Subject: Small robot arm for our training stations

Hello,

We build training stations on which apprentices assemble small pneumatic cylinders. We need a small six-axis industrial robot arm with a pneumatic gripper to move the parts. We plan 1,000 a year.

The arm has to carry 2 kg at the tool flange, hand included, with the load's centre up to 100 mm in front of the flange and 50 mm off its axis. The flange must reach at least 500 mm from the waist axis. The waist should turn at least 400° in all, and make half a turn in 1.0 s with the arm stretched and loaded. We want it to return to a point within ±0.05 mm. No axis may sag when the power is cut.

The upper arm swings between two magazine columns 200 mm apart. On the table there is 300 x 250 mm for the arm, without plugs. One fitter must be able to lift it on, so 25 kg is the limit with plate and hand.

It bolts to our table, which has M6 slot nuts in slots at 50 mm pitch. Tools fit ISO 9409-1-31.5-4-M5. Workpieces go up to 40 mm across. The forearm carries our 30 x 30 x 15 mm fibre-optic sensor and needs four air lines at 6 bar in 4 mm tube. Our controller has six 200 V servo outputs, good for 390 W of motors altogether, and 24 V for brakes. The rooms are dry, 5 to 35 °C; IP30 is enough.

Arm and hand should cost us no more than €8,000 to make, without the controller. They will be made in our own works, a small foundry and machine shop. It has no furnace for heat-treating castings, and there is €150,000 for tooling in all.

Regards,
Head of product, training equipment

---

## What the load asks of each axis

The worst static case is the arm stretched level, with 2 kg held 100 mm beyond the flange. I take 230 mm from shoulder to elbow, then a 50 mm offset and 270 mm to the wrist centre, and 70 mm to the flange. Reach is 230 + √(270² + 50²) + 70 = 575 mm.

Estimated moving masses are 4.5 kg (upper arm), 2.5 (elbow), 2.2 (forearm) and 0.8 (wrist). About the shoulder: 9.81 × (4.5×0.10 + 2.5×0.24 + 2.2×0.38 + 0.8×0.53 + 2×0.675) = 36 N m. At the wrist, the load's lever is √(170² + 50²) = 177 mm, so J5 needs 3.5 N m, plus 0.2 for the wrist itself.

The controller's 390 W divides into three 100 W motors and three of 30 W. Two motor types also help the cost.

| Axis | Motor | Total ratio | Static need, N m | Rated / peak, N m | Speed, °/s |
|---|---|---|---|---|---|
| J1 waist | 100 W | 150 | none | 34 / 98 | 225 |
| J2 shoulder | 100 W | 200 | 36 | 45 / 107 | 150 |
| J3 elbow | 100 W | 120 | 15 | 27 / 70 | 275 |
| J4 roll | 30 W | 85 | 3.7 | 5.4 / 17 | 412 |
| J5 pitch | 30 W | 80 | 3.7 | 4.2 / 8.3 | 450 |
| J6 flange | 30 W | 50 | 1.0 | 3.2 / 8.3 | 720 |

J2's rating is 0.32 N m × 200 × 0.7 efficiency = 45 N m. Every motor has a spring-applied brake. J2's must hold 36/200 = 0.18 N m and is rated 0.32; J5's must hold 0.05 and is rated 0.1.

## Keeping the upper arm inside 200 mm

| Question | Choice | Alternative, and why it loses |
|---|---|---|
| Where J2 and J3 motors go | crosswise between two cheeks, with belts | On the joint axis: 56 mm to the reducer seat + 10.5 cover + 90 motor = 156.5 mm on one side, 236.5 mm in all |
| Reducers | strain wave | Planetary: 3 arcmin of backlash is 0.5 mm at 575 mm |
| Waist stop | a dog that travels in a track | Fixed post: a 10 mm screw head against a 9.6 mm post at 51 mm radius leaves 338° |
| J6 motor | in the forearm, driving through the J5 pivot | In the wrist: 0.27 kg more to swing, and its wires must flex at J5 |
| Links | sand cast | Upper arm from solid: 166 × 120 × 325 mm is a 17 kg billet. Seven pressure dies at some €30,000 each exceed the tooling money |

The cheeks' outer faces lie 80 and 86 mm from the middle, so the upper arm is 167 mm wide over its screw heads. The cheeks are dog-legged, which lets the forearm fold to 160°.

## Joints that hang between cheeks

At J2 and J3 the reducer, which has a crossed roller bearing, is screwed to the right cheek, and a 45 × 58 mm ball bearing runs on a hollow pivot screwed to the left one. The ball bearing slides on its pivot against a wave washer, so the two sides don't fight over width.

Eight M6 screws on a 32 mm circle hold J2's output. At about 9 kN each, friction carries 8 × 9,000 × 0.15 × 0.016 = 173 N m, against a peak of 107. But each washer then presses the as-cast shoulder with 9,000 / 61 = 148 MPa, past its yield. A common steel disc has to replace them, and the lasting preload be worked out.

Above the motor box the right cheek is about 87 mm wide and 10 mm thick. J2's peak would stress it by 107,000 / (10 × 87²/6) = 8.5 MPa. As-cast A356 yields near 80 MPa and endures some 50, so even with a threefold notch, 26 MPa, the missing furnace does no harm here.

## Stopping a waist that passes a full turn

A screw under the J1 output pushes a steel dog along a greased track in the base cap. The track's ends stop the waist at 243° either way, just beyond the 240° working limit. J2 has rubber-capped cast teeth, and J3 has rubber pads on a tooth of the upper arm. J4 and J6 have software limits only. At full speed the waist brings 0.5 × 1.7 × 3.93² = 13 J, plus the drive's own energy, to its dog, which has no rubber; whether screw and track survive that must be worked out before release.

## What each piece is made from

| Pieces | Material and process | What it asks of the shape |
|---|---|---|
| Base, cap, shoulder, upper arm, elbow, forearm, wrist | A356, sand cast, milled, painted | 1.1° draft, 1.5 mm stock on milled faces |
| Six covers | ABS V0, injection moulded | 2 to 2.5 mm walls, draft, screw wells |
| Connector box, battery cover, hatch, bottom plate, cable brackets | DC01, laser cut, bent where needed | flat blanks, clinched nuts |
| Main motor plates | DC01, laser cut | slots for belt tension |
| Small motor plates | 6061, laser cut | flat; lead the brakes' heat to the link |
| Adapter plate, fingers | 6061, milled | |
| Sensor plate, gripper plate | 6061, laser cut, then drilled | flat |
| Air manifold | 6061, sawn from bar, drilled | straight drillings |
| Battery board | FR4 | |
| Input covers, gripper spacer | 6061, turned | |
| Pivots | 7075, turned | hollow for harness or shaft |
| Shafts, stop dog | C45, turned and ground; milled | |
| Tool flange | stainless 303, turned, then milled | recess and pin hole in one set-up |
| Cable tubes | acetal, turned | collars |
| Stop pads | NBR, moulded or die cut | |

Whether seven sets of patterns and six cover moulds fit the €150,000 isn't shown; toolmakers' quotes must settle it.

Motors, reducers, bearings, belts, bevel gears, gripper and connectors are bought. The gripper's 16 mm piston gives 201 mm² × 0.6 MPa = 120 N, or 60 N a jaw before friction; whether that grips the customer's heaviest part, 34 mm beside the jaws, is still to be calculated. The fingers hold small parts at their tips and 40 mm bodies in a recess at the heel.

## Wires and air through six joints

Two sockets and four air unions sit on the rear panel. The harness rises through the hollow waist, leaves the shoulder through its hollow pivot, runs in the left cheek, enters the elbow through the second pivot and follows the J4 axis into the forearm. It is tied on both sides of each joint that it passes.

At J1 and J4 it turns inside acetal tubes. Their press fits may loosen with creep and cold, and the customer's rooms go down to 5 °C. Each tube therefore has a collar that ends 1 mm from the hollow shaft and traps it.

A manifold in the forearm brings the four air lines out through the left cover. Two hoses and the sensor's fibre go on to the hand outside, in spiral wrap.

## Building and servicing it

The J1 drive is built on the base cap and lowered into the base. The shoulder and upper arm follow. Forearm and wrist are built aside, bolted to the elbow and lowered between the cheeks. Then come the harness, the batteries and the covers. Gauge pins through reamed holes set the origins.

Four of the belts come off under one cover each. Those of J1 and J4 run round the harness, so it must be unplugged and drawn back. The encoders' backup cells need changing about once a year, from outside.

## Check against the brief

| Target | Verdict |
|---|---|
| 2 kg, 100 mm ahead, 50 mm off axis | Met statically; J5 is tightest, 3.7 of 4.2 N m |
| Reach 500 mm | Met, 575 mm |
| Waist 400° | Met, 480° |
| Half turn in 1.0 s | To be tested. Inertia is about 1.7 kg m², so 180/225 + 3.93/(98/1.7) = 0.87 s, without the drive's own inertia |
| ±0.05 mm | To be tested |
| No sag without power | Not met yet. The brakes' ratings hold every axis while the belts are whole, but the arm drops a little before they close. The controller's amplifiers must hold it on their stored charge until then; whether that lasts long enough has to be tested |
| 200 mm gap | Met by the upper arm, 167 mm. The sensor's lead bows out to about 114 mm beside the forearm and the hand's hoses past 100, so the forearm must stay out of the gap. Whether it can is a question to the customer; if not, both need a flatter path |
| Table space 300 × 250 mm | Met, 256 × 204 mm over sockets and plate |
| 25 kg | Met, 20.8 kg |
| Table slots, tool face | Met: 6.6 mm holes 150 mm apart across the slots; ISO pattern |
| Workpieces up to 40 mm | Partly met: the heels close on 40 mm bodies 1 mm before the end of the stroke, and the tips take parts up to about 10 mm. Sizes between are missed: they need other fingers, whose recesses wait for the customer's list of parts, and the model has only this pair |
| Sensor, four air lines | Met in size: a 60 × 50 mm plate for the sensor, four 4 mm hoses. Tightness at 6 bar to be tested |
| 390 W | Met, 3 × 100 + 3 × 30, on six 200 V outputs; the brakes take 24 V |
| 5 to 35 °C, IP30 | To be tested, but IP30 is missed as drawn: the left forearm cover's slot leaves 12 − 8 = 4 mm between air fittings, and the limit is 2.5. It needs four round holes |
| €8,000, €150,000 tooling | Not costed. Castings, two motor types and bought pulleys serve them, but a priced parts list is needed. Whether the works can cast 7 × 1,000 pieces a year is still to be asked |

The brakes act through the belts, so a broken belt frees its axis, and the arm can fall on an apprentice. The station therefore needs an interlocked guard round the arm's reach, and the arm must be propped before anyone reaches under it. The instructions that go with each arm must demand both; they are still to be written. The guard is part of the customer's station, so the arm's model doesn't show it.

A split hose must not drop the part, and as drawn it would: this need is missed. Before release the port that closes the gripper needs a pilot-operated check valve, which the model below lacks. Its place on the gripper, its pilot line from the opening port and the room that both need as J5 and J6 turn are still to be worked out.

Weak spots that stay open:

- The harness coil at J4 flexes as on about 13 mm radius, where 20 is advised for endless cycling. It needs a wider coil or thinner cables.
- The hand's hoses flex as on about 18 mm where 40 is advised, and twist by about half a turn, at the ends of the wrist's range. They are wear parts if a program works there, until a longer bow or a rotary union relieves them.
- With the elbow folded beyond 158° and J4 beyond about 150°, the sensor meets the upper arm. The program must keep out of that corner; the controller has to block it, or the sensor must move.

design.py (build123d, millimetres) builds the pieces and their assembly, and ends with product, the parts list, where each made piece names the folder of its shop programs. Its other words: bodies: what moves as one, the first standing still; joins: how the copies of a body hold; joints: a tree, each at 0 in the pose drawn; stops: copies that meet at the end of a range; couples: gears, screws, belts and cables; followers: pushed along until they touch; order: each copy with the way it comes from, and how far; show: about six seconds of the product at work; stands: false if it is held, hung or bolted down; mounted: what a wall, door or bench holds; pushed: stays until it is moved on; yearly: how many are made in a year; spec: the ratings, loads, sizes and flows of such a product; drives: what moves each axis; tools: tool points with their payload; harnesses: wires and cables with their ends, holds and runs, cut to length. Part 1 of 4:

FILE: design.py
import functools
import math
from collections import namedtuple

from build123d import *


def polar(radius, angle, centre=(0, 0)):
    return centre[0] + radius * math.cos(math.radians(angle)), centre[1] + radius * math.sin(math.radians(angle))


def ring(diameter, count, first=0, centre=(0, 0)):
    """The centres of a bolt circle."""
    return [polar(diameter / 2, first + 360 * k / count, centre) for k in range(count)]


# ---------------------------------------------------------------- axes
# Each link has its own frame: x forward, y to the robot's left, z up.
SHOULDER_HEIGHT, ARM_LENGTH, ELBOW_OFFSET, FOREARM_LENGTH, WRIST_LENGTH = 295, 230, 50, 270, 70
POSE = {"J1": 53, "J2": 10.5, "J3": 119.5, "J4": 0, "J5": 52, "J6": 160}
RANGE = {"J1": (-240, 240), "J2": (-120, 120), "J3": (0, 160), "J4": (-200, 200), "J5": (-120, 120), "J6": (-360, 360)}  # J4 and J6 are limited by the controller alone
PLATE_X, PLATE_Y, PLATE_T = 184, 204, 12
DRAFT, STOCK, COVER_WALL, COVER_ROUND = 1.1, 1.5, 2, 3  # degrees on castings and covers; machining stock; moulded wall, and its outer corners

# ---------------------------------------------------------------- outer sizes
FOOT_HALF, FOOT_H, FOOT_PITCH, FOOT_RELIEF = 83, 18, 135, 5
DRUM_R, BAND_R, BAND_Z, BASE_H = 82, 89, 114, 147
NECK_X, NECK_HALF, NECK_H, TONGUE_X = -98, 58, 138, -110
BOX_X, BOX_Z0, BOX_Z1, BOX_SLOPE, BOX_T = -152, 5, 135, 15, 1.5  # its top falls to the rear by BOX_SLOPE degrees
CAP_FLANGE_Z, CAP_STEP_R, CAP_STEP_Z, CAP_TOP_R, CAP_TOP_Z = 155, 70, 173, 62, 181

SKIRT_R, SKIRT_Z, SKIRT_RIM_Z, SKIRT_SEAT_Z = 61, 182, 184.5, 191
HEAD_R, HEAD_RIGHT, HEAD_LEFT, HUB_R, COLUMN_X, COLUMN_Y = 60, -44, 23, 48, 41, 42
HUB_Y, COLUMN_TOP, COLUMN_ROUND, COLUMN_Z, COLUMN_SWEEP = 44, 234, 5, 211, 40  # the column is slimmest at COLUMN_Z, and sweeps out from there to its head
FLARE = [(SKIRT_RIM_Z, 60, -60, 60, 58), (191, 55, -55, 55, 50), (197, 49, -49, 49, 31), (203, 43.5, -44.9, 43.7, 13), (207, 41.6, -44.2, 42.3, 7)]  # of the skirt: z, half length, right, left, corner
ORIGIN_LUG, ORIGIN_LUG_R, ORIGIN_LUG_Z = (-41, -9), 71, 192  # from and to, in degrees
STOP_ANGLE, STOP_T, STOP_Y, STOP_FLAP, STOP_FLAP_T, STOP_SCREW, TOOTH_R = 128, 5, (24, 41), 18, 3, 12.5, 62  # a J2 stop: a rubber cap on a cast tooth
OVERRUN = 0.6  # degrees from the end of a range to its stop

CHEEK_IN, CHEEK_DRAFT, CHEEK_WALL, CHEEK_ROUND, LID_T, LID_INSET = 46, 2, 4, 1.5, 2.5, 2
CHEEK_OUT = {1: 80, -1: 86}  # left, right
PIVOT_SEAT_Y, DRIVE_SEAT_Y = 52, -56  # the milled floors of the left and the right cheek
CHEEK = [(0, 0, 52), (40.5, 163, -20), (0, ARM_LENGTH, 43), (-38, 171, 30)]
MOTOR_BOX_TOP, MOTOR_BOX_BOTTOM, MOTOR_BOX_BACK, MOTOR_BOX_WALL = 161, 74.5, -58.5, 3.5
MOTOR_BOX = [(20, MOTOR_BOX_BOTTOM, 10), (39, 82.5, 10), (9.5, MOTOR_BOX_TOP, 5), (MOTOR_BOX_BACK, MOTOR_BOX_TOP, 5), (MOTOR_BOX_BACK, 117.5, 7), (-18, MOTOR_BOX_BOTTOM, 10)]

ELBOW_BACK, ELBOW_FRONT, ELBOW_HALF, ELBOW_R, ELBOW_HEEL = -50, 71.5, 43, 42, 20
HEEL_X, HEEL_Z = -55, (9.3, ELBOW_HEEL - 0.5)  # the ledge that meets the rear J3 stop
CHIN, CHIN_HALF = [(38, -0.2, 1), (57, -7, 2), (64, 7, 1), (38, 7, 1)], 20  # the lug that meets the front one
FOREARM_HALF_H = 44
ELBOW_TOP, ELBOW_BOTTOM = ELBOW_OFFSET + FOREARM_HALF_H, ELBOW_OFFSET - FOREARM_HALF_H
SIDE_COVER_SEAM, SIDE_COVER_Y, SIDE_COVER_CHAMFER, BACK_COVER_DEPTH = -26, -75, 14, 12
SIDE_COVER = [(ELBOW_FRONT, 46, 4), (ELBOW_FRONT, ELBOW_TOP, 4), (-54, ELBOW_TOP, 4), (-54, 76, 4), (7, 46, 10)]

FOREARM_ROOT, FOREARM_HALF, FORK_R, FORK_LEFT, FORK_RIGHT = 72.5, 37, 37, 31, -32
WEDGE_X0, WEDGE_X1, WEDGE_Z = 193, 221, 13
FOREARM_COVER_Y, CROWN_LEFT, CROWN_RIGHT = 44, 53, 49

BARREL_R, DISC_R, DISC_Y, NOSE_R, NOSE_X0, NOSE_X1, WRIST_LEFT, WRIST_RIGHT = 26, 33, -22, 33, 48, 57, 29, -30
NOSE_FLAT, NOSE_ROUND, WRIST_PAD, WRIST_PAD_HALF, WRIST_PAD_Z = 28.5, 3, (12, 27), 16, 31.5
FLANGE_D, FLANGE_T = 40, 7
SPACER_H, GRIPPER_W, GRIPPER_T, GRIPPER_H = 27, 45, 22, 56
HAND_TURN = 90  # of the flange's pin from the fingers' heels: it leaves the hoses slack enough at both ends of J6

# ---------------------------------------------------------------- drives
BELT_PITCH, PITCH_LINE, BELT_BACK = 3, 0.38, 1.26  # 3GT
GROOVE_DEPTH, GROOVE_R, GROOVE_MOUTH, TIP_R = 1.14, 0.85, 2.26, 0.25  # 3GT
MOTOR_TEETH = 20
Drive = namedtuple("Drive", "size ratio teeth belt width rated peak speed")
DRIVES = {"J1": Drive(25, 50, 60, 222, 6, 34, 98, 225), "J2": Drive(20, 100, 40, 288, 6, 45, 107, 150), "J3": Drive(17, 100, 24, 264, 6, 27, 70, 275),
          "J4": Drive(17, 50, 34, 198, 4, 5.4, 17, 412), "J5": Drive(11, 50, 32, 318, 4, 4.2, 8.3, 450), "J6": Drive(11, 50, 20, 237, 4, 3.2, 8.3, 720)}
Motor = namedtuple("Motor", "side stator brake encoder pilot pilot_h circle screws shaft shaft_l rotor plate pulley_z hub width")
LARGE = Motor(38, 52, 76, 90, 30, 2.5, 45, 4, 8, 25, 20, 3, 9, 7, 7.4)  # 100 W
SMALL = Motor(28, 36, 52, 66, 20, 1.5, 32, 2, 5, 16, 14, 3, 3, 6.5, 5)  # 30 W
Pulley = namedtuple("Pulley", "bore hub_d hub width fixing")
PULLEYS = {"J1": Pulley(38, 48, 6, 9, "two set screws"), "J2": Pulley(8, 10.5, 1, 8, "keyway"), "J3": Pulley(8, 10.5, 1, 8, "keyway"),
           "J4": Pulley(25, 35, 6, 6, "two set screws"), "J5": Pulley(6, 8, 0.5, 5.5, "flat"), "J6": Pulley(6, 8, 1.5, 8, "flat")}
RIM_T, FLAT, SHIM_T = 0.6, 0.5, 0.2  # a pulley's rim; the flat on a shaft; the shim that sets a mitre gear's backlash
KEY_W, KEY_L, KEY_SEAT, KEY_HUB, INPUT_KEY_Z, MOTOR_KEY_Z = 2, 8, 1.2, 1, 19.3, 19  # DIN 6885 A 2 x 2 x 8
END_WASHERS, END_RECESS = {"keyway": (12, 1), "flat": (9, 0.8)}, 2  # under the screw that clamps a pulley from the shaft's end; sunk at the wrist
GENERATOR_Z, GENERATOR_HUB_Z, GENERATOR_HUB_D = (-12, -2.5), (-10, -2), 11  # the wave generators of J2 and J3: the cam; the hub, from its end washer to the input shaft's collar


def pitch_radius(teeth):
    return teeth * BELT_PITCH / (2 * math.pi)


def belt_centres(joint):
    """The distance between the pulleys at which that joint's belt is taut."""
    big, small = pitch_radius(DRIVES[joint].teeth), pitch_radius(MOTOR_TEETH)
    free = DRIVES[joint].belt - math.pi * (big + small)
    return (free + math.sqrt(free ** 2 - 8 * (big - small) ** 2)) / 4


J1_MOTOR, J1_MOTOR_Z = (-belt_centres("J1"), 0), 109
J2_MOTOR_X, J3_MOTOR_X = 3, -35
J2_MOTOR = (J2_MOTOR_X, math.sqrt(belt_centres("J2") ** 2 - J2_MOTOR_X ** 2))
J3_MOTOR = (J3_MOTOR_X, ARM_LENGTH - math.sqrt(belt_centres("J3") ** 2 - J3_MOTOR_X ** 2))
J4_MOTOR, J4_MOTOR_X = polar(belt_centres("J4"), 153, (0, ELBOW_OFFSET)), 41
J5_MOTOR, J5_MOTOR_Y = (FOREARM_LENGTH - belt_centres("J5"), 0), -30
J6_MOTOR, J6_MOTOR_Y = (FOREARM_LENGTH - belt_centres("J6"), 0), 33
J1_POST_Y, ARM_PLATE_EAR, WRIST_PLATE_EAR, SLOT_TRAVEL = 31, 33, 33, 1.5
ARM_PLATE_L, ARM_PLATE_W = 40, 39  # the body of an arm motor's plate, along and across its slots
J4_POSTS = [(-31.5, 65), (-17, 83)]
MITRE_TEETH, MITRE_MOUNT = 20, 20

# ---------------------------------------------------------------- insides
BASE_WALL, BASE_FLOOR, BASE_REGISTER, CAP_FLOOR, NECK_WALL = 6, 13, 146, 139, 8
BASE_OPENING = [(0, 0, 54), (-42, 0, 29)]
SHOULDER_FLOOR, SHOULDER_WALL, OUTPUT_Y, OUTPUT_SEAT, PIVOT_ROOM = 194, 8, -28, -20, 33
SHOULDER_BAR, ELBOW_BAR, BAR_R, BAR_PEG = (-12, 237), (-27, 18), 4, 12  # cast bars, each with a peg that the sleeved harness is tied to
HAND_HOLE, HATCH_HALF, HATCH_Z, HATCH_SEAT, HATCH_T = (-25, 25, 209, 234), 34, (205, 239), -41, 1.5  # the way to the shoulder's tie and earth screw
DOG_R, DOG_W, DOG_H, DOG_HALF, DOG_FLOOR, TRACK_W, TRACK_HALF = 51, 9.6, 15, 10, 145.5, 10, 94  # J1's travelling stop and its track; halves in degrees
ELBOW_WALL, J4_WALL_X, J4_SEAT_X, J4_FACE_X, J4_RECESS_X, J4_OUTPUT_X, FOREARM_WALL_X = 4, 53.5, 56, 61, 64, 80, 86
J4_SMALL, J4_LARGE, J4_BORE, J4_NOTCH = 60, 80, 38, 20  # the J4 reducer's two diameters; the way for its pulley; where it stands out under the covers
FOREARM_WALL, FOREARM_WEB, FOREARM_WEB_X = 4, (-20, -15), 116
J5_OUTPUT_Y, J5_SEAT_Y = -19, -15
BRACKET_T, BRACKET_L, BRACKET_H, BRACKET_FOOT, BRACKET_AXIS, BRACKET_GAP = 1.5, 20, 22, 13, 15, 7
BRACKET_HOLES = [(u, -BRACKET_GAP - 8) for u in (-5, 5)]
PIVOT_FLAT, PIVOT_T = 27, 4
PRESS, LIGHT_PRESS, SLIDING = 0.0028, 0.012, 0.02  # a cable tube's interference, per mm of diameter; that of a pivot bearing in its link; the pivot's play in it
SHAFT_K5, SEAT_H7 = 0.004, 0.009  # the small fast bearings are tight on their shafts and slide in their seats
SLEEVE_D, WASHER_T, LOCK_WASHER_T = 5, 0.5, 1.8  # the stop pads' screws clamp through steel sleeves and plain washers; wedge washers lock the motor plates' screws
J2_WASHER_T, J3_WASHER_T = 1.6, 1  # hardened washers under the output screws

# ---------------------------------------------------------------- origins
# With a joint at this angle, a gauge pin drops through a reamed hole of one link into the next. J6's pin enters the flange's rim, from a gauge on the wrist's milled pad.
ORIGIN_POSE = {"J1": 0, "J2": 0, "J3": 30, "J4": -50, "J5": 0, "J6": 0}
J1_ORIGIN, J3_ORIGIN, J4_ORIGIN_R = polar(65, -15), (-50, 14), 48
J2_ORIGIN, J5_ORIGIN = (40, 0), (31.5, 0)
J3_CHEEK_ORIGIN = polar(math.hypot(*J3_ORIGIN), math.degrees(math.atan2(*J3_ORIGIN[::-1])) + 90 - ORIGIN_POSE["J3"], (0, ARM_LENGTH))

# ---------------------------------------------------------------- covers and fittings
CAP_SCREWS = [polar(80.5, a) for a in (0, 45, 90, 122, 180, -122, -90, -45)]
CAP_PINS = [polar(80.5, a) for a in (22, -150)]
FOOT_BOLTS = [(x * FOOT_PITCH / 2, y * FOOT_PITCH / 2) for x in (1, -1) for y in (1, -1)]
FOOT_PINS = [(FOOT_HALF + 3, y) for y in (-50, 50)]
BOTTOM_SCREWS = [polar(59, 0), polar(59, 100), polar(59, -100), (-76, 0)]
BOX_SCREWS, BOX_SCREW_HOLE = [(-104, z) for z in (40, 80, 120)], 3.8
LID_SCREWS = {1: [(8, 263), (-56, 104), (22, 115), (6, -44.5)], -1: [(36, 50), (-49, 48), (19, 186), (-50, 199)]}
SIDE_COVER_SCREWS, SIDE_COVER_HOLE = [(64, -32), (-44, -32)], 3.6
SIDE_WELL, SIDE_WELL_Y, WELL_FLOOR = (58, 57), 0.5 - ELBOW_HALF, 4  # the side cover's third screw, on a spot face
BACK_COVER_SCREWS = [(0, 87), (-33, 29), (33, 29)]
ROOT_SCREWS, FORK_SCREWS, WELL_Y, LEFT_FORK_WELL_Y = [(81, z) for z in (36, -36)], [(231, z) for z in (32, -32)], 42, 47
AIR_X, AIR_Z, AIR_Y, MANIFOLD = 92, (18, 6, -6, -18), 27, (87, 101, 22, 36)  # manifold: x from, to; y from, to
MANIFOLD_SCREWS = [(94, z) for z in (28, -28)]
SENSOR_AT, SENSOR_SIDE, SENSOR_H, SENSOR_PLATE, SENSOR_PLATE_T = (116, 0), 30, 15, (79, 139, -25, 25), 5
SENSOR_PLATE_SCREWS, SENSOR_SCREWS = [(87, y) for y in (14, -14)], ring(29, 2, 0, SENSOR_AT)
SENSOR_SOCKET, TIE_MOUNT, TIE_TURN = (126, -29), (218, 19), 30
PANEL_SOCKETS, PANEL_AIR = [(27, 38), (-27, 38)], [(y, 17) for y in (36, 12, -12, -36)]  # rear panel
SOCKET_BODY, SOCKET_SCREW = (32, 16), 20
BATTERY_Z, BOARD_W, BOARD_H, BOARD_T, STANDOFF_H = 85, 90, 60, 1.6, 6
BOARD_HOLES, CELLS = [(u, v) for u in (-41, 41) for v in (-26, 26)], (-27, -9, 9, 27)
CELL_PEGS = [(x + 6 * end, 23.25 * end) for x in CELLS for end in (1, -1)]  # AA holders
BATTERY_SCREWS, CLINCH_D = [(y, BATTERY_Z) for y in (-51.5, 51.5)], 4.2
EARTH_SEATS = {"base": ("-X", TONGUE_X, (43, 30)), "shoulder": ("-Y", -14, (19, 215)), "upper arm": ("+Y", 55, (22, 55)), "elbow": ("-X", -36, (33.5, 43)),
               "forearm": ("+Y", -11, (109, 30))}  # a spot-faced boss in each link that houses 200 V wiring
EARTH_STUD, TOOTHED_T, LUG_T = (-128, 47), 0.8, 0.8  # earth point of the connector box
JAW_W, JAW_Z, JAW_END, JAW_TANG, JAW_STROKE = 8, 73, 105, (13, 19), (-2, 3)
FINGER_Z, FINGER_IN, FINGER_OUT, FINGER_TIP, FINGER_HEEL, FINGER_SCREWS = (84.5, 111), 2, 29, -43, 51, [(0, 91), (0, 99)]
FINGER_PIN_D, FINGER_PIN_L, FINGER_PINS = 2.5, 16, [(x, z) for x in (-5.4, 5.4) for z in (87.5, 102.5)]  # four pins straddle the jaw and square the finger to it
FIBRE_AT, FIBRE_WELL = (35.5, 10), (9.5, 7)

BASE = Pos(0, 0, PLATE_T) * Rot(0, 0, 180)
SHOULDER = BASE * Rot(0, 0, POSE["J1"])
ARM = SHOULDER * Pos(0, 0, SHOULDER_HEIGHT) * Rot(0, POSE["J2"], 0)
ELBOW = ARM * Pos(0, 0, ARM_LENGTH) * Rot(0, POSE["J3"] - 90, 0)
FOREARM = ELBOW * Pos(0, 0, ELBOW_OFFSET) * Rot(POSE["J4"], 0, 0)
WRIST = FOREARM * Pos(FOREARM_LENGTH, 0, 0) * Rot(0, POSE["J5"], 0)
FLANGE = WRIST * Pos(WRIST_LENGTH, 0, 0) * Rot(POSE["J6"], 0, 0) * Rot(0, 90, 0)
HAND = FLANGE * Rot(0, 0, -HAND_TURN)


# ---------------------------------------------------------------- sketches and features
WAYS = {"+X": Vector(1, 0, 0), "-X": Vector(-1, 0, 0), "+Y": Vector(0, 1, 0), "-Y": Vector(0, -1, 0), "+Z": Vector(0, 0, 1), "-Z": Vector(0, 0, -1)}
CUT = Mode.SUBTRACT


def lean(length, angle=DRAFT):
    """How far a drafted face leans in over that length."""
    return abs(length) * math.tan(math.radians(angle))


def across(axis, level):
    """The sketch plane square to an axis; its coordinates are (y, z), (x, z) or (x, y)."""
    return {"X": Plane.YZ.offset(level), "Y": Plane.XZ.offset(-level), "Z": Plane.XY.offset(level)}[axis[-1]]


def spot(way, level, at=(0, 0), turn=0):
    """A place on such a plane, with its z pointing that way."""
    plane = across(way, level)
    return Plane(plane.from_local_coords(tuple(at)), plane.x_dir, WAYS[way]).location * Rot(0, 0, turn)


def corners(points, inset=0):
    """The corner circles of an anticlockwise polygon (u, v, radius), with its sides moved in by inset."""
    circles = []
    for before, here, after in zip(points[-1:] + points[:-1], points, points[1:] + points[:1]):
        a, b = ((Vector(q[:2]) - Vector(p[:2])).normalized() for p, q in ((before, here), (here, after)))
        radius = math.copysign(here[2], a.cross(b).Z)
        centre = Vector(here[:2]) - Vector(a.Y + b.Y, -a.X - b.X) * ((radius + inset) / (1 + a.dot(b)))
        circles.append((centre.X, centre.Y, radius))
    return circles


def oblong(u0, u1, v0, v1, radius):
    return corners([(u0, v0, radius), (u1, v0, radius), (u1, v1, radius), (u0, v1, radius)])


def dowel_slot(pins, diameter):
    """A dowel that only clocks a piece goes into a slot, 1 mm longer than wide, which points at the dowel or pilot that locates it."""
    first, second = map(Vector, pins)
    ends = [second + (first - second).normalized() * shift for shift in (-0.5, 0.5)]
    return [(at.X, at.Y, diameter / 2) for at in ends]


def tangents(circles, grow=0):
    """The straights of a band laid anticlockwise round circles (u, v, radius); a negative radius is a hollow."""
    straights = []
    for a, b in zip(circles, circles[1:] + circles[:1]):
        angle = math.degrees(math.atan2(b[1] - a[1], b[0] - a[0]) - math.acos((a[2] - b[2]) / math.dist(a[:2], b[:2])))
        straights.append((polar(a[2] + grow, angle, a), polar(b[2] + grow, angle, b)))
    return straights


def outline(circles, plane, grow=0):
    """The sketch inside that band."""
    with BuildSketch(plane) as sketch:
        if len(circles) == 1:
            with Locations(circles[0][:2]):
                Circle(circles[0][2] + grow)
        else:
            straights = tangents(circles, grow)
            with BuildLine():
                for (start, end), (onward, _) in zip(straights, straights[1:] + straights[:1]):
                    Line(start, end)
                    TangentArc(end, onward, tangent=Vector(end) - Vector(start))
            make_face()
    return sketch.sketch.face()


def pad(circles, axis, start, end, draft=0, grow=0, edge=0, mode=Mode.ADD):
    """Extrudes an outline along an axis, narrowing by the draft, with its far edge rounded."""
    with BuildPart() as feature:
        root = outline(circles, across(axis, start), grow)
        if draft:
            loft([root, outline(circles, across(axis, end), grow - lean(end - start, draft))], ruled=True)
        else:
            extrude(root, end - start, dir=WAYS["+" + axis])
        if edge:
            fillet(feature.edges().group_by(Axis((0, 0, 0), WAYS["+" + axis]))[-1 if end > start else 0], edge)
    add(feature.part, mode=mode)


def parted(circles, right, left, grow=0, edge=0, mode=Mode.ADD):
    """A side outline drafted both ways from the parting at y = 0."""
    with BuildPart() as feature:
        for end in (right, left):
            pad(circles, "Y", 0, end, DRAFT, grow, edge)
    add(feature.part, mode=mode)


def turned(profile, places=(Location(),), mode=Mode.ADD):
    """Revolves a half section (radius, z) about z, at each place."""
    with BuildPart() as feature:
        with BuildSketch(Plane.XZ):
            with BuildLine():
                Polyline(*profile, close=True)
            make_face()
        revolve(axis=Axis.Z)
    with Locations(*places):
        add(feature.part, mode=mode)


def rod(diameter, z0, z1, bore=0):
    """The half section of a plain cylinder or tube."""
    return [(bore / 2, z0), (diameter / 2, z0), (diameter / 2, z1), (bore / 2, z1)]


def block(x0, x1, y0, y1, z0, z1, mode=Mode.ADD):
    with Locations(((x0 + x1) / 2, (y0 + y1) / 2, (z0 + z1) / 2)):
        Box(abs(x1 - x0), abs(y1 - y0), abs(z1 - z0), mode=mode)


# A row of like holes that open that way at that level. Kinds: drill, tap, ream; bore (milled, flat floor); seat (fine bored, with a lead-in).
# head: a counterbore (diameter, depth), or a countersink (diameter, 0). fine: the pitch of a fine thread. frame: what a slanted row is square to.
Holes = namedtuple("Holes", "kind d depth way level points head fine frame", defaults=([(0, 0)], None, None, Location()))
PITCH = {2.5: 0.45, 3: 0.5, 4: 0.7, 5: 0.8, 6: 1, 8: 1.25}
TAP_DRILL = {2.5: 2.05, 3: 2.5, 4: 3.3, 5: 4.2, 6: 5, 8: 6.8}
LEAD_IN, SUNK_M3, DRILL_POINT = 0.5, (6.8, 0), 0.182  # a 140 degree point is 0.182 d high


def drilled_depth(row):
    """The depth of the drill's full diameter."""
    return row.depth + {"tap": 1.5 * PITCH.get(row.d, 0) + 0.25, "ream": 0.6}.get(row.kind, 0)


def drill_size(row):
    return round(row.d - row.fine if row.fine else {"tap": TAP_DRILL.get(row.d), "ream": row.d - 0.2}.get(row.kind, row.d), 2)


def holes(rows):
    """Cuts those holes."""
    for row in rows:
        r, over = row.d / 2, 0.01
        side = [(r + LEAD_IN, over), (r + LEAD_IN, 0), (r, -LEAD_IN)] if row.kind == "seat" else [(r, over)]
        if row.head:
            wide, deep = row.head[0] / 2, row.head[1]
            side = [(wide, over), (wide, -deep), (r, -(deep or wide - r))]
        side.append((r, -row.depth))
        if row.kind in ("bore", "seat"):
            tip = row.depth
        else:
            core = drill_size(row)
            side += [(core / 2, -row.depth), (core / 2, -drilled_depth(row))] * (core < row.d)
            tip = drilled_depth(row) + DRILL_POINT * core
        turned([(0, over), *side, (0, -tip)], [row.frame * spot(row.way, row.level, at) for at in row.points], CUT)


def threads_of(rows):
    """The tapped holes of a bought unit."""
    places = [(row, spot(row.way, row.level, at)) for row in rows if row.kind == "tap" for at in row.points]
    return [{"male": False, "d": row.d, "pitch": PITCH[row.d], "from": point(place), "to": point(place, 0, 0, -row.depth)} for row, place in places]


def earth_hole(link):
    way, level, at = EARTH_SEATS[link]
    return Holes("tap", 4, 11.5, way, level + sum(WAYS[way]), [at], (10, 1))


def earth_boss(link, length, wall=None):
    """Takes that boss out of a core, drawn out to a point of the wall."""
    row = earth_hole(link)
    pad([(*row.points[0], 4.5)] + ([(*wall, 5)] if wall else []), row.way[1], row.level, row.level - length * sum(WAYS[row.way]), mode=CUT)


def point(frame, x=0, y=0, z=0):
    return [round(v, 4) for v in (frame * Pos(x, y, z)).position]


def heading(frame, way="+Z"):
    return [round(v, 6) for v in (frame * Pos(WAYS.get(way, way))).position - frame.position]


# ---------------------------------------------------------------- the links' outer bodies (stock: what a casting carries on its milled faces)
@functools.cache
def base_body(stock=0):
    with BuildPart() as body:
        crown = lean(FOOT_HALF)
        parted(oblong(-FOOT_HALF - crown, FOOT_HALF + crown, -stock - crown - 2, FOOT_H + crown + 0.5, 2), -FOOT_HALF - 1, FOOT_HALF + 1)
        pad(corners([(-FOOT_HALF, -FOOT_HALF, 14), (FOOT_HALF, -FOOT_HALF, 14), (FOOT_HALF + 3, 0, 20), (FOOT_HALF, FOOT_HALF, 14),
                     (-FOOT_HALF, FOOT_HALF, 14), (-FOOT_HALF - 3, 0, 20)]), "Z", -20, 30, mode=Mode.INTERSECT)
        turned([(0, 8), (DRUM_R, 8), (DRUM_R, BAND_Z - 2), (BAND_R - 1, BAND_Z), (BAND_R, BAND_Z + 1), (BAND_R, BASE_H + stock), (0, BASE_H + stock + 4)])
        parted(oblong(NECK_X, -40, -stock - 4, NECK_H + 1, 4), -NECK_HALF, NECK_HALF, edge=2)
        tongue = NECK_HALF - BOX_T + STOCK
        parted(oblong(TONGUE_X - 1, -90, BOX_Z0 + 2, BOX_Z1 - 2, 4), -tongue, tongue)
        if not stock:
            for level, beyond in ((0, -20), (BASE_H, BASE_H + 20)):
                pad([(0, 0, 150)], "Z", level, beyond, mode=CUT)
    return body.part


def origin_lug():
    first, last = ORIGIN_LUG
    return corners([(*polar(r, a), radius) for r, a, radius in ((50, first - 3, 2), (ORIGIN_LUG_R, first, 2), (ORIGIN_LUG_R + 1, (first + last) / 2, 40), (ORIGIN_LUG_R, last, 2), (50, last, 2))])


def on_tooth(back, radius):
    """A point of the front J2 stop, so far behind its rubber face."""
    return polar(back, -STOP_ANGLE, polar(radius, 90 - STOP_ANGLE, (0, SHOULDER_HEIGHT)))


def column_side(floor, radius=2):
    """The side outline of the shoulder's column and head, down to that floor."""
    front = [(COLUMN_X - radius, floor + radius, radius), (COLUMN_X + COLUMN_SWEEP, COLUMN_Z + 3, -COLUMN_SWEEP)]
    return [*front, (0, SHOULDER_HEIGHT, HEAD_R), *((-x, z, r) for x, z, r in front[::-1])]


def column_section(z, half, right, left, radius):
    """A level section of the column or its skirt, drafted both ways from the parting."""
    with BuildSketch(across("Z", z)) as section:
        front = [(half - lean(y), y) for y in (right, 0, left)]
        Polygon(*front, *((-x, y) for x, y in front[::-1]), align=None)
        fillet([corner for corner in section.vertices() if abs(corner.Y) > 1], radius)
    return section.sketch.face()


def shoulder_step():
    """The room beside the head in which the upper arm's striker swings, down to the two stop teeth."""
    with BuildPart() as step:
        front = [(*on_tooth(*at), 2) for at in ((STOP_T, HUB_R - 4), (STOP_T, TOOTH_R), (STOP_FLAP + 2.5, TOOTH_R))]
        front += [(HEAD_R + 5, COLUMN_Z, 1), (HEAD_R + 5, SHOULDER_HEIGHT + HEAD_R + 5, 1)]
        pad(corners(front + [(-x, z, r) for x, z, r in front[::-1]]), "Y", COLUMN_Y + 1, HEAD_LEFT - COLUMN_ROUND, DRAFT, lean(COLUMN_Y + 1 - HEAD_LEFT + COLUMN_ROUND))
        pad(column_side(SKIRT_Z, 8), "Y", 0, HEAD_LEFT, DRAFT, 0.2, COLUMN_ROUND - 1, CUT)
    return step.part


@functools.cache
def shoulder_body(stock=0):
    with BuildPart() as body:
        parted(column_side(SKIRT_Z, 8), HEAD_RIGHT, COLUMN_Y, edge=COLUMN_ROUND)
        split(bisect_by=across("Z", COLUMN_Z))
        add(shoulder_step(), mode=CUT)
        loft([column_section(*row) for row in (*FLARE, (COLUMN_Z, COLUMN_X, HEAD_RIGHT, COLUMN_Y, COLUMN_ROUND))])
        turned(rod(2 * SKIRT_R, SKIRT_Z - 2 * stock, SKIRT_RIM_Z))
        pad([(0, SHOULDER_HEIGHT, HUB_R)], "Y", HEAD_LEFT - 1, HUB_Y + stock, DRAFT)
        pad(origin_lug(), "Z", SKIRT_Z - 2 * stock, ORIGIN_LUG_Z, 3, lean(2 * stock, 3), edge=1)
        if stock:
            parted(oblong(-99, 99, SKIRT_Z - stock - lean(SKIRT_R), 399, 2), -70, 70, mode=Mode.INTERSECT)
    return body.part


@functools.cache
def arm_body(stock=0):
    with BuildPart() as body:
        for side in (1, -1):
            pad(CHEEK, "Y", side * CHEEK_IN, side * (CHEEK_OUT[side] + stock), CHEEK_DRAFT, lean(CHEEK_OUT[side] - CHEEK_IN, CHEEK_DRAFT))
        parted(corners(MOTOR_BOX), -CHEEK_IN - 1, CHEEK_IN + 1, lean(CHEEK_IN))
        pad(oblong(ARM_TOOTH[0] - STOCK, ARM_TOOTH[1] + STOCK, MOTOR_BOX_TOP - 3, ARM_TOOTH_Z[1], 1.5), "Y", -ARM_TOOTH_HALF, ARM_TOOTH_HALF)
        half = STOP_ANGLE - RANGE["J2"][1] - OVERRUN
        striker = [(*polar(r, 90 + a), 1.5) for r, a in ((HUB_R + 2, half), (HUB_R + 2, -half), (MOTOR_BOX_BOTTOM + 3, -half), (MOTOR_BOX_BOTTOM + 3, half))]
        pad(corners(striker), "Y", CHEEK_IN + 1, HEAD_LEFT + 2, DRAFT, lean(CHEEK_IN - HEAD_LEFT + 6))  # meets the J2 stop pads
    return body.part


def elbow_side(back=ELBOW_BACK, front=ELBOW_FRONT):
    return [(0, 0, ELBOW_R), (ELBOW_R + 6.5, ELBOW_BOTTOM - 5, -5), (front - 1.5, ELBOW_BOTTOM + 1.5, 1.5), (front - 1.5, ELBOW_TOP - 1.5, 1.5),
            (back + 1.5, ELBOW_TOP - 1.5, 1.5), (back - 2, HEEL_Z[1] + 4, -2), (HEEL_X + 1.5, HEEL_Z[1] - 1, 1.5), (HEEL_X + 1.5, HEEL_Z[0] + 1.5, 1.5), (-43.6, HEEL_Z[0] - 2, -2)]


@functools.cache
def elbow_body(stock=0):
    with BuildPart() as body:
        parted(elbow_side(ELBOW_BACK - STOCK, ELBOW_FRONT + STOCK), -ELBOW_HALF, ELBOW_HALF, lean(ELBOW_HALF), edge=1.2)
        pad([(0, 0, ELBOW_R - 2)], "Y", ELBOW_HALF - 1, HUB_Y + stock, 3)
        parted(corners(CHIN), -CHIN_HALF, CHIN_HALF, lean(CHIN_HALF))
        pad([(*J3_ORIGIN, 4), (-24, 14, 9)], "Y", ELBOW_HALF - 1, HUB_Y + stock, 3)  # origin lug of J3
        pad([(63, ELBOW_OFFSET - 3, 7), (63, ELBOW_OFFSET + 3, 7)], "Y", ELBOW_HALF - 1, ELBOW_HALF + 10, 3, edge=2)  # origin lug of J4
        if not stock:
            block(ELBOW_BACK - 10, ELBOW_BACK, -60, 60, HEEL_Z[1], 150, CUT)
            pad([(0, 0, 150)], "X", ELBOW_FRONT, ELBOW_FRONT + 10, mode=CUT)
    return body.part


def side_cover_body(wall=0):
    with BuildPart() as body:
        rim, knee = -ELBOW_HALF - 0.3, -ELBOW_HALF - 3
        rows = [(rim + wall, 0, DRAFT), (knee + wall / 4, 0, DRAFT), (SIDE_COVER_Y + wall, SIDE_COVER_CHAMFER - wall / 3, 1)]
        loft([outline(corners([(min(x, ELBOW_FRONT - back), z, r) for x, z, r in SIDE_COVER]), across("Y", y), -wall - lean(rim + wall - y, draft)) for y, back, draft in rows], ruled=True)
        fillet(body.edges().group_by(Axis.Y)[0], COVER_ROUND - wall)
    return body.part


def back_cover_body(wall=0):
    with BuildPart() as body:
        for depth, side, top in ((-COVER_ROUND, -0.1, -0.1), (1.2, 0.05, 0.1), (BACK_COVER_DEPTH - COVER_ROUND, 2.3, 17.7)):
            with BuildSketch(across("X", ELBOW_BACK - depth)):
                half, low, high = ELBOW_HALF - COVER_ROUND - side, ELBOW_HEEL + COVER_ROUND + top / 2, ELBOW_TOP - COVER_ROUND - top
                Polygon((-half, low), (half, low), (half, high), (-half, high), align=None)
        loft(ruled=True)
        offset(amount=COVER_ROUND - wall)
        split(bisect_by=across("X", ELBOW_BACK + wall), keep=Keep.BOTTOM)
    return body.part


def forearm_side(root=FOREARM_ROOT, radius=COVER_ROUND + 0.5):
    sweep = 150
    return [(root + radius, radius - FOREARM_HALF_H, radius), (208, sweep - FOREARM_HALF_H, sweep), (FOREARM_LENGTH, 0, FORK_R),
            (208, FOREARM_HALF_H - sweep, sweep), (root + radius, FOREARM_HALF_H - radius, radius)]


def fork_gap(reach=60):
    """The room between the fork's cheeks, less the corner ribs and the J5 stop lug."""
    with BuildPart() as gap:
        slope = (WEDGE_X1 - WEDGE_X0) / (FOREARM_HALF_H - WEDGE_Z)
        for shift, y0, y1 in ((0, FORK_RIGHT + 6, FORK_LEFT - 5), (12, FORK_RIGHT, FORK_LEFT)):
            top = WEDGE_X0 + shift - (slope - shift / (FOREARM_HALF_H - WEDGE_Z)) * (reach - FOREARM_HALF_H)
            upper = [(FOREARM_LENGTH + reach, reach, 3), (top, reach, 1), (WEDGE_X1 + shift / 12, WEDGE_Z, 4)]
            pad(corners(upper + [(x, -z, r) for x, z, r in upper[::-1]]), "Y", y0, y1)
        pad(oblong(WEDGE_X1 - 5, WEDGE_X1 + 12, -10, 10, 2), "Y", FORK_RIGHT - 1, DISC_Y, mode=CUT)
    return gap.part


@functools.cache
def forearm_body(stock=0):
    with BuildPart() as body:
        parted(forearm_side(FOREARM_ROOT - STOCK, 1.5), -FOREARM_HALF - stock, FOREARM_HALF + stock, lean(FOREARM_HALF))
        if not stock:
            pad([(0, 0, 150)], "X", FOREARM_ROOT, FOREARM_ROOT - 10, mode=CUT)
    return body.part


def forearm_cover_body(side, crown, wall=0):
    with BuildPart() as body:
        shelf = FOREARM_COVER_Y - wall
        pad(forearm_side(), "Y", side * (FOREARM_HALF - wall), side * shelf, 2, -wall, edge=COVER_ROUND - wall)
        foot = forearm_side(108, 20)
        top = [(146, -17, 12), (208, 121, 150), (FOREARM_LENGTH + 4, 0, 28), (208, -121, 150), (146, 17, 12)]
        loft([outline(foot, across("Y", side * shelf), -COVER_ROUND - 0.5 - wall / 4), outline(top, across("Y", side * (crown - wall)), -wall / 2)], ruled=True)
        fillet(body.edges().group_by(Axis.Y)[-1 if side > 0 else 0], 5 - wall)
    return body.part


def wrist_side(y, end):
    """The wrist's side outline at y: half the barrel, sweeping on to the round nose."""
    barrel, nose, tip = BARREL_R - lean(y), math.sqrt(NOSE_R ** 2 - y ** 2), end - lean(y)
    with BuildSketch(across("Y", y)) as side:
        with BuildLine():
            ThreePointArc((0, barrel), (-barrel, 0), (0, -barrel))
            for up in (1, -1):
                Bezier((0, up * barrel), (NOSE_X0 / 3, up * barrel), (2 * NOSE_X0 / 3, up * nose), (NOSE_X0, up * nose))
            Polyline((NOSE_X0, nose), (tip, nose), (tip, -nose), (NOSE_X0, -nose))
        make_face()
    return side.sketch.face()


@functools.cache
def wrist_body(stock=0):
    with BuildPart() as body:
        for side in (1, -1):
            with BuildPart() as half:
                loft([wrist_side(side * NOSE_R * math.sin(math.asin(NOSE_FLAT / NOSE_R) * k / 4), NOSE_X1 + STOCK + lean(NOSE_FLAT)) for k in range(5)])
                flat = half.faces().sort_by(Axis.Y)[-1 if side > 0 else 0]
                fillet(flat.edges().sort_by(Axis.X)[:-1], NOSE_ROUND)
        pad([(0, 0, BARREL_R - NOSE_ROUND - 1)], "Y", NOSE_FLAT - 1, WRIST_LEFT + stock, 3)  # rim of the bearing's seat
        pad([(0, 0, DISC_R), (DISC_R, -8, 3), (DISC_R, 8, 3)], "Y", DISC_Y, WRIST_RIGHT - stock, DRAFT)
        parted(oblong(*WRIST_PAD, 10, WRIST_PAD_Z + 2, 2), -WRIST_PAD_HALF, WRIST_PAD_HALF, edge=1)
        if not stock:
            block(WRIST_PAD[0] - 1, WRIST_PAD[1] + 1, -20, 20, WRIST_PAD_Z, WRIST_PAD_Z + 3, CUT)
            pad([(0, 0, 50)], "X", NOSE_X1, NOSE_X1 + 5, mode=CUT)
    return body.part


# ---------------------------------------------------------------- where the units sit
J3_AXIS, J4_AXIS, J5_AXIS = (0, ARM_LENGTH), (0, ELBOW_OFFSET), (FOREARM_LENGTH, 0)
REDUCER_AT = {"J1": BASE * Pos(0, 0, BASE_H), "J2": ARM * spot("-Y", DRIVE_SEAT_Y), "J3": ARM * spot("-Y", DRIVE_SEAT_Y, J3_AXIS),
              "J4": ELBOW * spot("+X", J4_FACE_X, J4_AXIS), "J5": FOREARM * spot("-Y", -FOREARM_HALF, J5_AXIS), "J6": WRIST * spot("-X", NOSE_X1)}
OUTPUT_AT = {"J1": SHOULDER * Pos(0, 0, BASE_H), "J2": SHOULDER * spot("-Y", DRIVE_SEAT_Y, (0, SHOULDER_HEIGHT)), "J3": ELBOW * spot("-Y", DRIVE_SEAT_Y),
             "J4": FOREARM * spot("+X", J4_FACE_X), "J5": WRIST * spot("-Y", -FOREARM_HALF), "J6": FLANGE * spot("-Z", NOSE_X1 - WRIST_LENGTH)}
MOTOR_AT = {"J1": BASE * spot("+Z", J1_MOTOR_Z, J1_MOTOR, 90), "J2": ARM * spot("-Y", DRIVE_SEAT_Y, J2_MOTOR, 90), "J3": ARM * spot("-Y", DRIVE_SEAT_Y, J3_MOTOR, -90),
            "J4": ELBOW * spot("+X", J4_MOTOR_X, J4_MOTOR), "J5": FOREARM * spot("-Y", J5_MOTOR_Y, J5_MOTOR, -90), "J6": FOREARM * spot("+Y", J6_MOTOR_Y, J6_MOTOR, -90)}
HOLLOW = ("J1", "J4")
MOTORS = {joint: LARGE if joint < "J4" else SMALL for joint in DRIVES}
MOTOR_PULLEY_AT = {joint: MOTOR_AT[joint] * Pos(0, 0, MOTORS[joint].pulley_z) for joint in DRIVES}
MOTOR_PULLEY_AT["J4"] = MOTOR_AT["J4"] * Pos(0, 0, 17.5) * Rot(180, 0, -90)  # hub outward
PULLEY_AT = {"J1": REDUCER_AT["J1"] * Pos(0, 0, -28), "J2": REDUCER_AT["J2"] * Pos(0, 0, 15), "J3": REDUCER_AT["J3"] * Pos(0, 0, 15),
             "J4": REDUCER_AT["J4"] * Pos(0, 0, -21), "J5": REDUCER_AT["J5"] * Pos(0, 0, 2.8), "J6": WRIST * spot("+Y", 40)}
PIVOT_AT = [ARM * spot("+Y", PIVOT_SEAT_Y, at) for at in ((0, 0), J3_AXIS)]
WRIST_PIVOT_AT = FOREARM * spot("+Y", FOREARM_HALF, J5_AXIS)
MITRE_AT = [WRIST * spot("+Y", 0), WRIST * spot("+X", 0, turn=180 / MITRE_TEETH)]
BRACKETS = {"base": spot("+Z", FOOT_RELIEF, (0, 30), 180), "low": spot("+Y", PIVOT_SEAT_Y, (-8, 59), -90), "high": spot("+Y", PIVOT_SEAT_Y, (-16, 177), -90),
            "forearm": spot("+Y", FOREARM_WEB[1], (101, 0), 180)}
BRACKET_AT = [link * BRACKETS[key] for link, key in ((BASE, "base"), (ARM, "low"), (ARM, "high"), (FOREARM, "forearm"))]
STOP_SEATS = [Pos(0, HEAD_LEFT - COLUMN_ROUND, SHOULDER_HEIGHT) * Rot(0, side * STOP_ANGLE, 0) * Pos(0, 0, TOOTH_R) * Rot(-DRAFT, 0, -side * DRAFT)
              * Pos(0, sum(STOP_Y) / 2 - HEAD_LEFT + COLUMN_ROUND, 0) * Rot(0, 0, 90 - 90 * side) for side in (1, -1)]  # on the drafted faces of the shoulder's teeth
BATTERY_AT = BASE * spot("+X", BOX_X - BOX_T, (0, BATTERY_Z))
BOARD_AT = BATTERY_AT * Pos(0, 0, STANDOFF_H)


def under_bracket(key, points=BRACKET_HOLES):
    """Points of a cable bracket's foot, in the sketch of its seat."""
    return [(x, y if key == "base" else z) for x, y, z in (point(BRACKETS[key], *at) for at in points)]


def bracket_seat(key):
    (u0, v0), (u1, v1) = under_bracket(key, [(-BRACKET_L / 2 - 3, -BRACKET_GAP + 2), (BRACKET_L / 2 + 3, -BRACKET_GAP - BRACKET_FOOT - 2)])
    return oblong(*sorted((u0, u1)), *sorted((v0, v1)), 5.5)


def ears(motor, reach):
    """The two screws of a motor plate."""
    return [(motor[0], motor[1] + side * reach) for side in (1, -1)]


# ---------------------------------------------------------------- bolt circles of the reducers
J1_FIXED, J1_OUTPUT = ring(77, 8, 22.5), [polar(50, a) for a in (0, 72, 108, 180, -108, -72)]  # the unit is ordered with these six tapped holes, for the shoulder's skirt
J2_FIXED, J2_OUTPUT = ring(82, 8, 22.5), ring(32, 8)
J3_FIXED, J3_OUTPUT = ring(71, 8, 22.5), ring(27, 6)
J4_FIXED, J4_OUTPUT = ring(54, 6), ring(74, 4, 30) + ring(74, 4, 60)
J5_FIXED, J5_OUTPUT = ring(47, 4, 45), ring(18, 6)
J6_FIXED, J6_OUTPUT = ring(54, 4, 45), ring(31.5, 2, 67.5) + ring(31.5, 2, 112.5)
TOOL_CIRCLE, TOOL_PIN = ring(31.5, 4, 45), [(15.75, 0)]  # ISO 9409-1-31.5-4-M5
FLANGE_PIN = polar(15, 202.5)
PIVOT_CIRCLE, WRIST_PIVOT_CIRCLE = ring(60, 4, 45), ring(38, 4, 45)


def about(centre, points):
    return [(centre[0] + u, centre[1] + v) for u, v in points]


# ================================================================ base
PLATE_HOLES = [Holes("tap", 8, PLATE_T + 2.5, "+Z", 0, FOOT_BOLTS), Holes("ream", 6, PLATE_T + 0.5, "+Z", 0, FOOT_PINS),
               Holes("drill", 6.6, PLATE_T + 0.5, "+Z", 0, [(x, y) for x in (-75, 75) for y in (-93, 93)])]  # slots at 50 mm pitch
PLATE_OUTLINE = oblong(-PLATE_X / 2, PLATE_X / 2, -PLATE_Y / 2, PLATE_Y / 2, 4)


def make_adapter_plate():
    with BuildPart() as plate:
        pad(PLATE_OUTLINE, "Z", -PLATE_T, 0)
        holes(PLATE_HOLES)
    return plate.part


FOOT_PAD = 54
BASE_HOLES = [Holes("bore", BASE_REGISTER, 5, "+Z", BASE_H), Holes("tap", 5, 11, "+Z", BASE_H, CAP_SCREWS),
              Holes("drill", 9, FOOT_H + 2, "-Z", 0, FOOT_BOLTS), Holes("tap", 3, 10.5, "-Z", FOOT_RELIEF, BOTTOM_SCREWS),
              *(Holes("tap", 3, 8, way, side * (NECK_HALF - BOX_T), BOX_SCREWS) for way, side in (("+Y", 1), ("-Y", -1))),
              Holes("ream", 5, 6, "+Z", BASE_H, CAP_PINS), earth_hole("base")]
BOLT_SEATS, BOLT_SEAT_Y = [[(side * x, FOOT_H + 3, 3) for x in (60, 92)] for side in (1, -1)], 59


def base_room(prints=10):
    with BuildPart() as room:
        inner, mouth = DRUM_R - BASE_WALL, BASE_REGISTER / 2 - STOCK
        turned([(0, BASE_FLOOR), (inner - 3, BASE_FLOOR), (inner, BASE_FLOOR + 3), (inner, BAND_Z + 2), (inner + 5, BAND_Z + 7), (inner + 5, BASE_H - 21),
                (mouth, BASE_H - 13), (mouth, BASE_H + prints), (0, BASE_H + prints)])
        pad(BASE_OPENING, "Z", -prints, BASE_FLOOR + 1)
        pad(oblong(NECK_WALL - NECK_HALF, NECK_HALF - NECK_WALL, BASE_FLOOR + 1, NECK_H - 12, 6), "X", TONGUE_X - prints, -40)
        earth_boss("base", 15, (NECK_HALF - NECK_WALL, 30))
    return room.part


def make_base():
    with BuildPart() as base:
        add(base_body())
        add(base_room(), mode=CUT)
        block(-120, 120, -FOOT_PAD, FOOT_PAD, -1, FOOT_RELIEF, CUT)  # it stands on four pads
        block(-FOOT_PAD, FOOT_PAD, -120, 120, -1, FOOT_RELIEF, CUT)
        block(FOOT_HALF, 100, -100, 100, -1, FOOT_H + 3, CUT)  # reference edge
        for side in (1, -1):
            block(TONGUE_X - 5, NECK_X, side * (NECK_HALF - BOX_T), side * (NECK_HALF + 1), 0, BASE_H, CUT)  # seat of the connector box
            for seat in BOLT_SEATS:
                pad(seat, "Y", side * BOLT_SEAT_Y, side * 100, mode=CUT)
        holes(BASE_HOLES)
    return base.part


BOTTOM_T, BOTTOM_LAP = 2, 10
BOTTOM_OUTLINE = [(u, v, r + BOTTOM_LAP) for u, v, r in BASE_OPENING]
BOTTOM_HOLES = [Holes("drill", 3.4, 3, "+Z", FOOT_RELIEF, BOTTOM_SCREWS), Holes("drill", CLINCH_D, 3, "+Z", FOOT_RELIEF, under_bracket("base"))]


def make_bottom_plate():
    with BuildPart() as plate:
        pad(BOTTOM_OUTLINE, "Z", FOOT_RELIEF - BOTTOM_T, FOOT_RELIEF)
        holes(BOTTOM_HOLES)
    return plate.part


J1_POSTS, J1_POST_Z = ears(J1_MOTOR, J1_POST_Y), J1_MOTOR_Z + LARGE.plate
CAP_SPIGOT, CAP_SPIGOT_H, CAP_ROOM_R = BASE_REGISTER - 0.15, 4, 57
CAP_SLOT, CAP_PIN_DEPTH = dowel_slot(CAP_PINS, 5), 4.5
CAP_HOLES = [Holes("seat", 85, 2.5, "+Z", BASE_H + 2.5), Holes("bore", 88, STOCK, "-Z", CAP_FLOOR - STOCK), Holes("drill", 4.5, 9, "+Z", BASE_H, J1_FIXED),
             Holes("drill", 5.5, 9, "+Z", CAP_FLANGE_Z, CAP_SCREWS, (9.5, 5)), Holes("tap", 4, 9, "-Z", J1_POST_Z, J1_POSTS),
             Holes("ream", 5, CAP_PIN_DEPTH, "-Z", BASE_H, CAP_PINS[:1]), Holes("ream", 4, 12, "+Z", CAP_TOP_Z, [J1_ORIGIN], (4.5, 6)), Holes("tap", 3, 4.5, "+Z", CAP_FLANGE_Z, [polar(84, 70), polar(84, 78)])]


def cap_casting(stock=0):
    with BuildPart() as cap:
        spigot, low, floor = CAP_SPIGOT / 2 + stock, BASE_H - CAP_SPIGOT_H, CAP_FLOOR - STOCK
        turned([(23, floor), (48, floor), (54, low - 1), (69, low), (spigot - LEAD_IN, low), (spigot, low + LEAD_IN), (spigot + stock / 10, BASE_H - stock), (BAND_R + lean(stock), BASE_H - stock),
                (BAND_R - 0.3, CAP_FLANGE_Z - 1), (BAND_R - 1.3, CAP_FLANGE_Z), (CAP_STEP_R + 1, CAP_FLANGE_Z), (CAP_STEP_R, CAP_FLANGE_Z + 1), (CAP_STEP_R - 0.6, CAP_STEP_Z),
                (CAP_TOP_R - stock, CAP_TOP_Z + stock), (CAP_ROOM_R + 1, CAP_TOP_Z + stock), (CAP_ROOM_R, BASE_H + 5), (CAP_ROOM_R - 2.5, BASE_H + 2.5), (22.8, BASE_H + 2.5), (22.5, BASE_H - STOCK)])
        for post in J1_POSTS:
            pad([(*post, 7)], "Z", low, J1_POST_Z - stock, 2)
    return cap.part


def make_base_cap():
    with BuildPart() as cap:
        add(cap_casting())
        with BuildSketch(across("Z", DOG_FLOOR)):  # track of the stop dog
            with BuildLine(mode=Mode.PRIVATE) as track:
                CenterArc((0, 0), DOG_R, 180 - TRACK_HALF, 2 * TRACK_HALF)
            SlotArc(track.edge(), TRACK_W)
        extrude(amount=DOG_H, mode=CUT)
        pad(CAP_SLOT, "Z", BASE_H, BASE_H + CAP_PIN_DEPTH, mode=CUT)
        holes(CAP_HOLES)
    return cap.part

DOG = [(*polar(DOG_R, -DOG_HALF), DOG_W / 2), (5, 0, DOG_R - 5 + DOG_W / 2), (*polar(DOG_R, DOG_HALF), DOG_W / 2), (5, 0, 5 - DOG_R + DOG_W / 2)]


def make_waist_stop_dog():  # a screw's head under the J1 reducer's output pushes it along its greased track, whose ends stop the waist at 243 degrees either way
    with BuildPart() as dog:
        pad(DOG, "Z", 0, DOG_H)
    return dog.part


BOX_FRONT, BOX_LIP, BOX_STRIP = NECK_X - 0.5, TONGUE_X - 2, NECK_HALF - 2 * BOX_T
BOX_REAR_Z = BOX_Z1 - lean(BOX_LIP - BOX_X, BOX_SLOPE)
BOX_SIDE = [(BOX_X + 2 * BOX_T, BOX_Z0 + 2 * BOX_T), (BOX_X + 8, BOX_Z0), (BOX_FRONT, BOX_Z0), (BOX_FRONT, BOX_Z1), (BOX_LIP, BOX_Z1),
            (BOX_X + 8, BOX_REAR_Z + lean(8, BOX_SLOPE)), (BOX_X + 2 * BOX_T, BOX_REAR_Z - 2 * BOX_T)]
BOX_WINDOWS = [oblong(-BOARD_W / 2 - 1.5, BOARD_W / 2 + 1.5, BATTERY_Z - BOARD_H / 2 - 1.5, BATTERY_Z + BOARD_H / 2 + 1.5, 2),
               *(oblong(y - SOCKET_BODY[0] / 2 - 0.3, y + SOCKET_BODY[0] / 2 + 0.3, z - SOCKET_BODY[1] / 2 - 0.3, z + SOCKET_BODY[1] / 2 + 0.3, 2) for y, z in PANEL_SOCKETS)]
SOCKET_SCREWS = [(y + side * SOCKET_SCREW, z) for y, z in PANEL_SOCKETS for side in (1, -1)]
BOX_HOLES = [Holes("drill", 8.3, 2, "-X", BOX_X, PANEL_AIR), Holes("drill", 3.4, 2, "-X", BOX_X, SOCKET_SCREWS),
             Holes("drill", CLINCH_D, 2, "-X", BOX_X, BATTERY_SCREWS), Holes("drill", 4, 2, "-Z", BOX_Z0, [EARTH_STUD])]


def make_connector_box():
    with BuildPart() as box:
        fold = [(0, BOX_Z0), (0, BOX_Z1), (BOX_LIP, BOX_Z1), (BOX_X, BOX_REAR_Z), (BOX_X, BOX_Z0)]
        strip = corners([(*at, 2 * BOX_T) for at in fold])
        pad(strip, "Y", -BOX_STRIP, BOX_STRIP)
        pad(strip, "Y", -BOX_STRIP, BOX_STRIP, grow=-BOX_T, mode=CUT)
        block(BOX_FRONT, 1, -60, 60, 0, 150, CUT)
        block(BOX_LIP, 1, -60, 60, 0, 50, CUT)
        with BuildPart():
            plan = oblong(BOX_X, 0, -NECK_HALF, NECK_HALF, 2 * BOX_T)
            pad(plan, "Z", BOX_SIDE[0][1], BOX_SIDE[-1][1])
            pad(plan, "Z", 0, 150, grow=-BOX_T, mode=CUT)
            block(BOX_SIDE[0][0], 1, -60, 60, 0, 150, CUT)
        for side in (1, -1):
            with BuildSketch(across("Y", side * NECK_HALF)):
                Polygon(*BOX_SIDE, align=None)
                with Locations(*BOX_SCREWS):
                    Circle(BOX_SCREW_HOLE / 2, mode=CUT)
            extrude(amount=side * BOX_T)
        for window in BOX_WINDOWS:
            pad(window, "X", BOX_X - 1, BOX_X + 2, mode=CUT)
        holes(BOX_HOLES)
    return box.part


BATTERY_COVER = oblong(-55.5, 55.5, -35, 35, 3)
BATTERY_COVER_HOLES = [Holes("drill", 3.4, 2, "+Z", BOX_T, [(y, 0) for y, _ in BATTERY_SCREWS]), Holes("drill", CLINCH_D, 2, "+Z", BOX_T, BOARD_HOLES)]


def make_battery_cover():
    with BuildPart() as cover:
        pad(BATTERY_COVER, "Z", 0, BOX_T)
        holes(BATTERY_COVER_HOLES)
    return cover.part


def make_battery_board():
    with BuildPart() as board:
        block(-BOARD_W / 2, BOARD_W / 2, -BOARD_H / 2, BOARD_H / 2, 0, BOARD_T)
        holes([Holes("drill", 3.2, 2, "+Z", BOARD_T, BOARD_HOLES), Holes("drill", 2.6, 2, "+Z", BOARD_T, CELL_PEGS)])
    return board.part


BRACKET_SLOT, BRACKET_SLOTS = (7, 2.5), [(0, 2 * BRACKET_AXIS - BRACKET_H), (0, BRACKET_H)]


def make_cable_bracket():  # the harness runs along x, tied through the slot and over the notch
    with BuildPart() as bracket:
        section = oblong(-40, -BRACKET_GAP, 0, 40, 2 * BRACKET_T)
        pad(section, "X", -BRACKET_L / 2, BRACKET_L / 2)
        pad(section, "X", -BRACKET_L / 2, BRACKET_L / 2, grow=-BRACKET_T, mode=CUT)
        block(-20, 20, -BRACKET_GAP - BRACKET_FOOT, 0, 0, BRACKET_H, Mode.INTERSECT)
        with BuildSketch(across("Y", -BRACKET_GAP)):
            with Locations(*BRACKET_SLOTS):
                SlotOverall(*BRACKET_SLOT)
        extrude(amount=BRACKET_T, mode=CUT)
        holes([Holes("drill", 3.4, 2, "+Z", BRACKET_T, BRACKET_HOLES)])
    return bracket.part


# ================================================================ shoulder and elbow: both hang between the cheeks in the same way
PIVOT_BEARING, PIVOT_RELIEF = 58, 54
RING_FACE = OUTPUT_Y - 2  # the spot face over which a reducer's outer ring turns
POCKET_FLOOR = RING_FACE - STOCK


def pivot_holes(centre, face, pilot, screw, circle, seat):
    """The reducer's output on the right; the ball bearing on the left."""
    return [Holes("bore", face, STOCK + 1, "-Y", POCKET_FLOOR - 1, [centre]), Holes("seat", pilot, OUTPUT_Y - RING_FACE, "-Y", RING_FACE, [centre]),
            Holes("drill", screw, 10.5, "-Y", OUTPUT_Y, about(centre, circle)),
            Holes("seat", PIVOT_BEARING - LIGHT_PRESS, 7, "+Y", HUB_Y, [centre]), Holes("bore", PIVOT_RELIEF, 5, "+Y", HUB_Y - 7, [centre]), Holes("bore", seat, 2, "+Y", OUTPUT_SEAT + 2, [centre])]


def tie_bar(at, right, left, peg):
    """Takes a bar and its peg out of a core."""
    pad([(*at, BAR_R)], "Y", right, left, mode=CUT)
    pad([(at[0], 0, BAR_R - 0.5)], "Z", at[1], at[1] + peg, edge=1, mode=CUT)


J2_AXIS = (0, SHOULDER_HEIGHT)
HATCH_SCREWS = [(x, sum(HATCH_Z) / 2) for x in (30, -30)]
HATCH_RECESS = oblong(-HATCH_HALF - 0.3, HATCH_HALF + 0.3, *HATCH_Z, 5.3)
SHOULDER_HOLES = [Holes("seat", 60, 4, "-Z", SKIRT_Z), Holes("seat", 28, 9, "-Z", SKIRT_Z + 4), Holes("drill", 6.1, HATCH_Z[0] - SKIRT_Z + 0.5, "-Z", SKIRT_Z, J1_OUTPUT),
                  Holes("tap", 3, 11, "-Z", SKIRT_Z, [polar(66, a) for a in (-30, -36)]),
                  Holes("ream", 4, 11, "-Z", SKIRT_Z, [J1_ORIGIN]), Holes("ream", 4, 6, "+Y", HUB_Y, about(J2_AXIS, [J2_ORIGIN])), Holes("drill", 5, 5, "+Y", COLUMN_Y, [(0, COLUMN_TOP)]),
                  *pivot_holes(J2_AXIS, 75, 56, 6.6, J2_OUTPUT, 44), Holes("tap", 3, 6, "-Y", HATCH_SEAT, HATCH_SCREWS)]
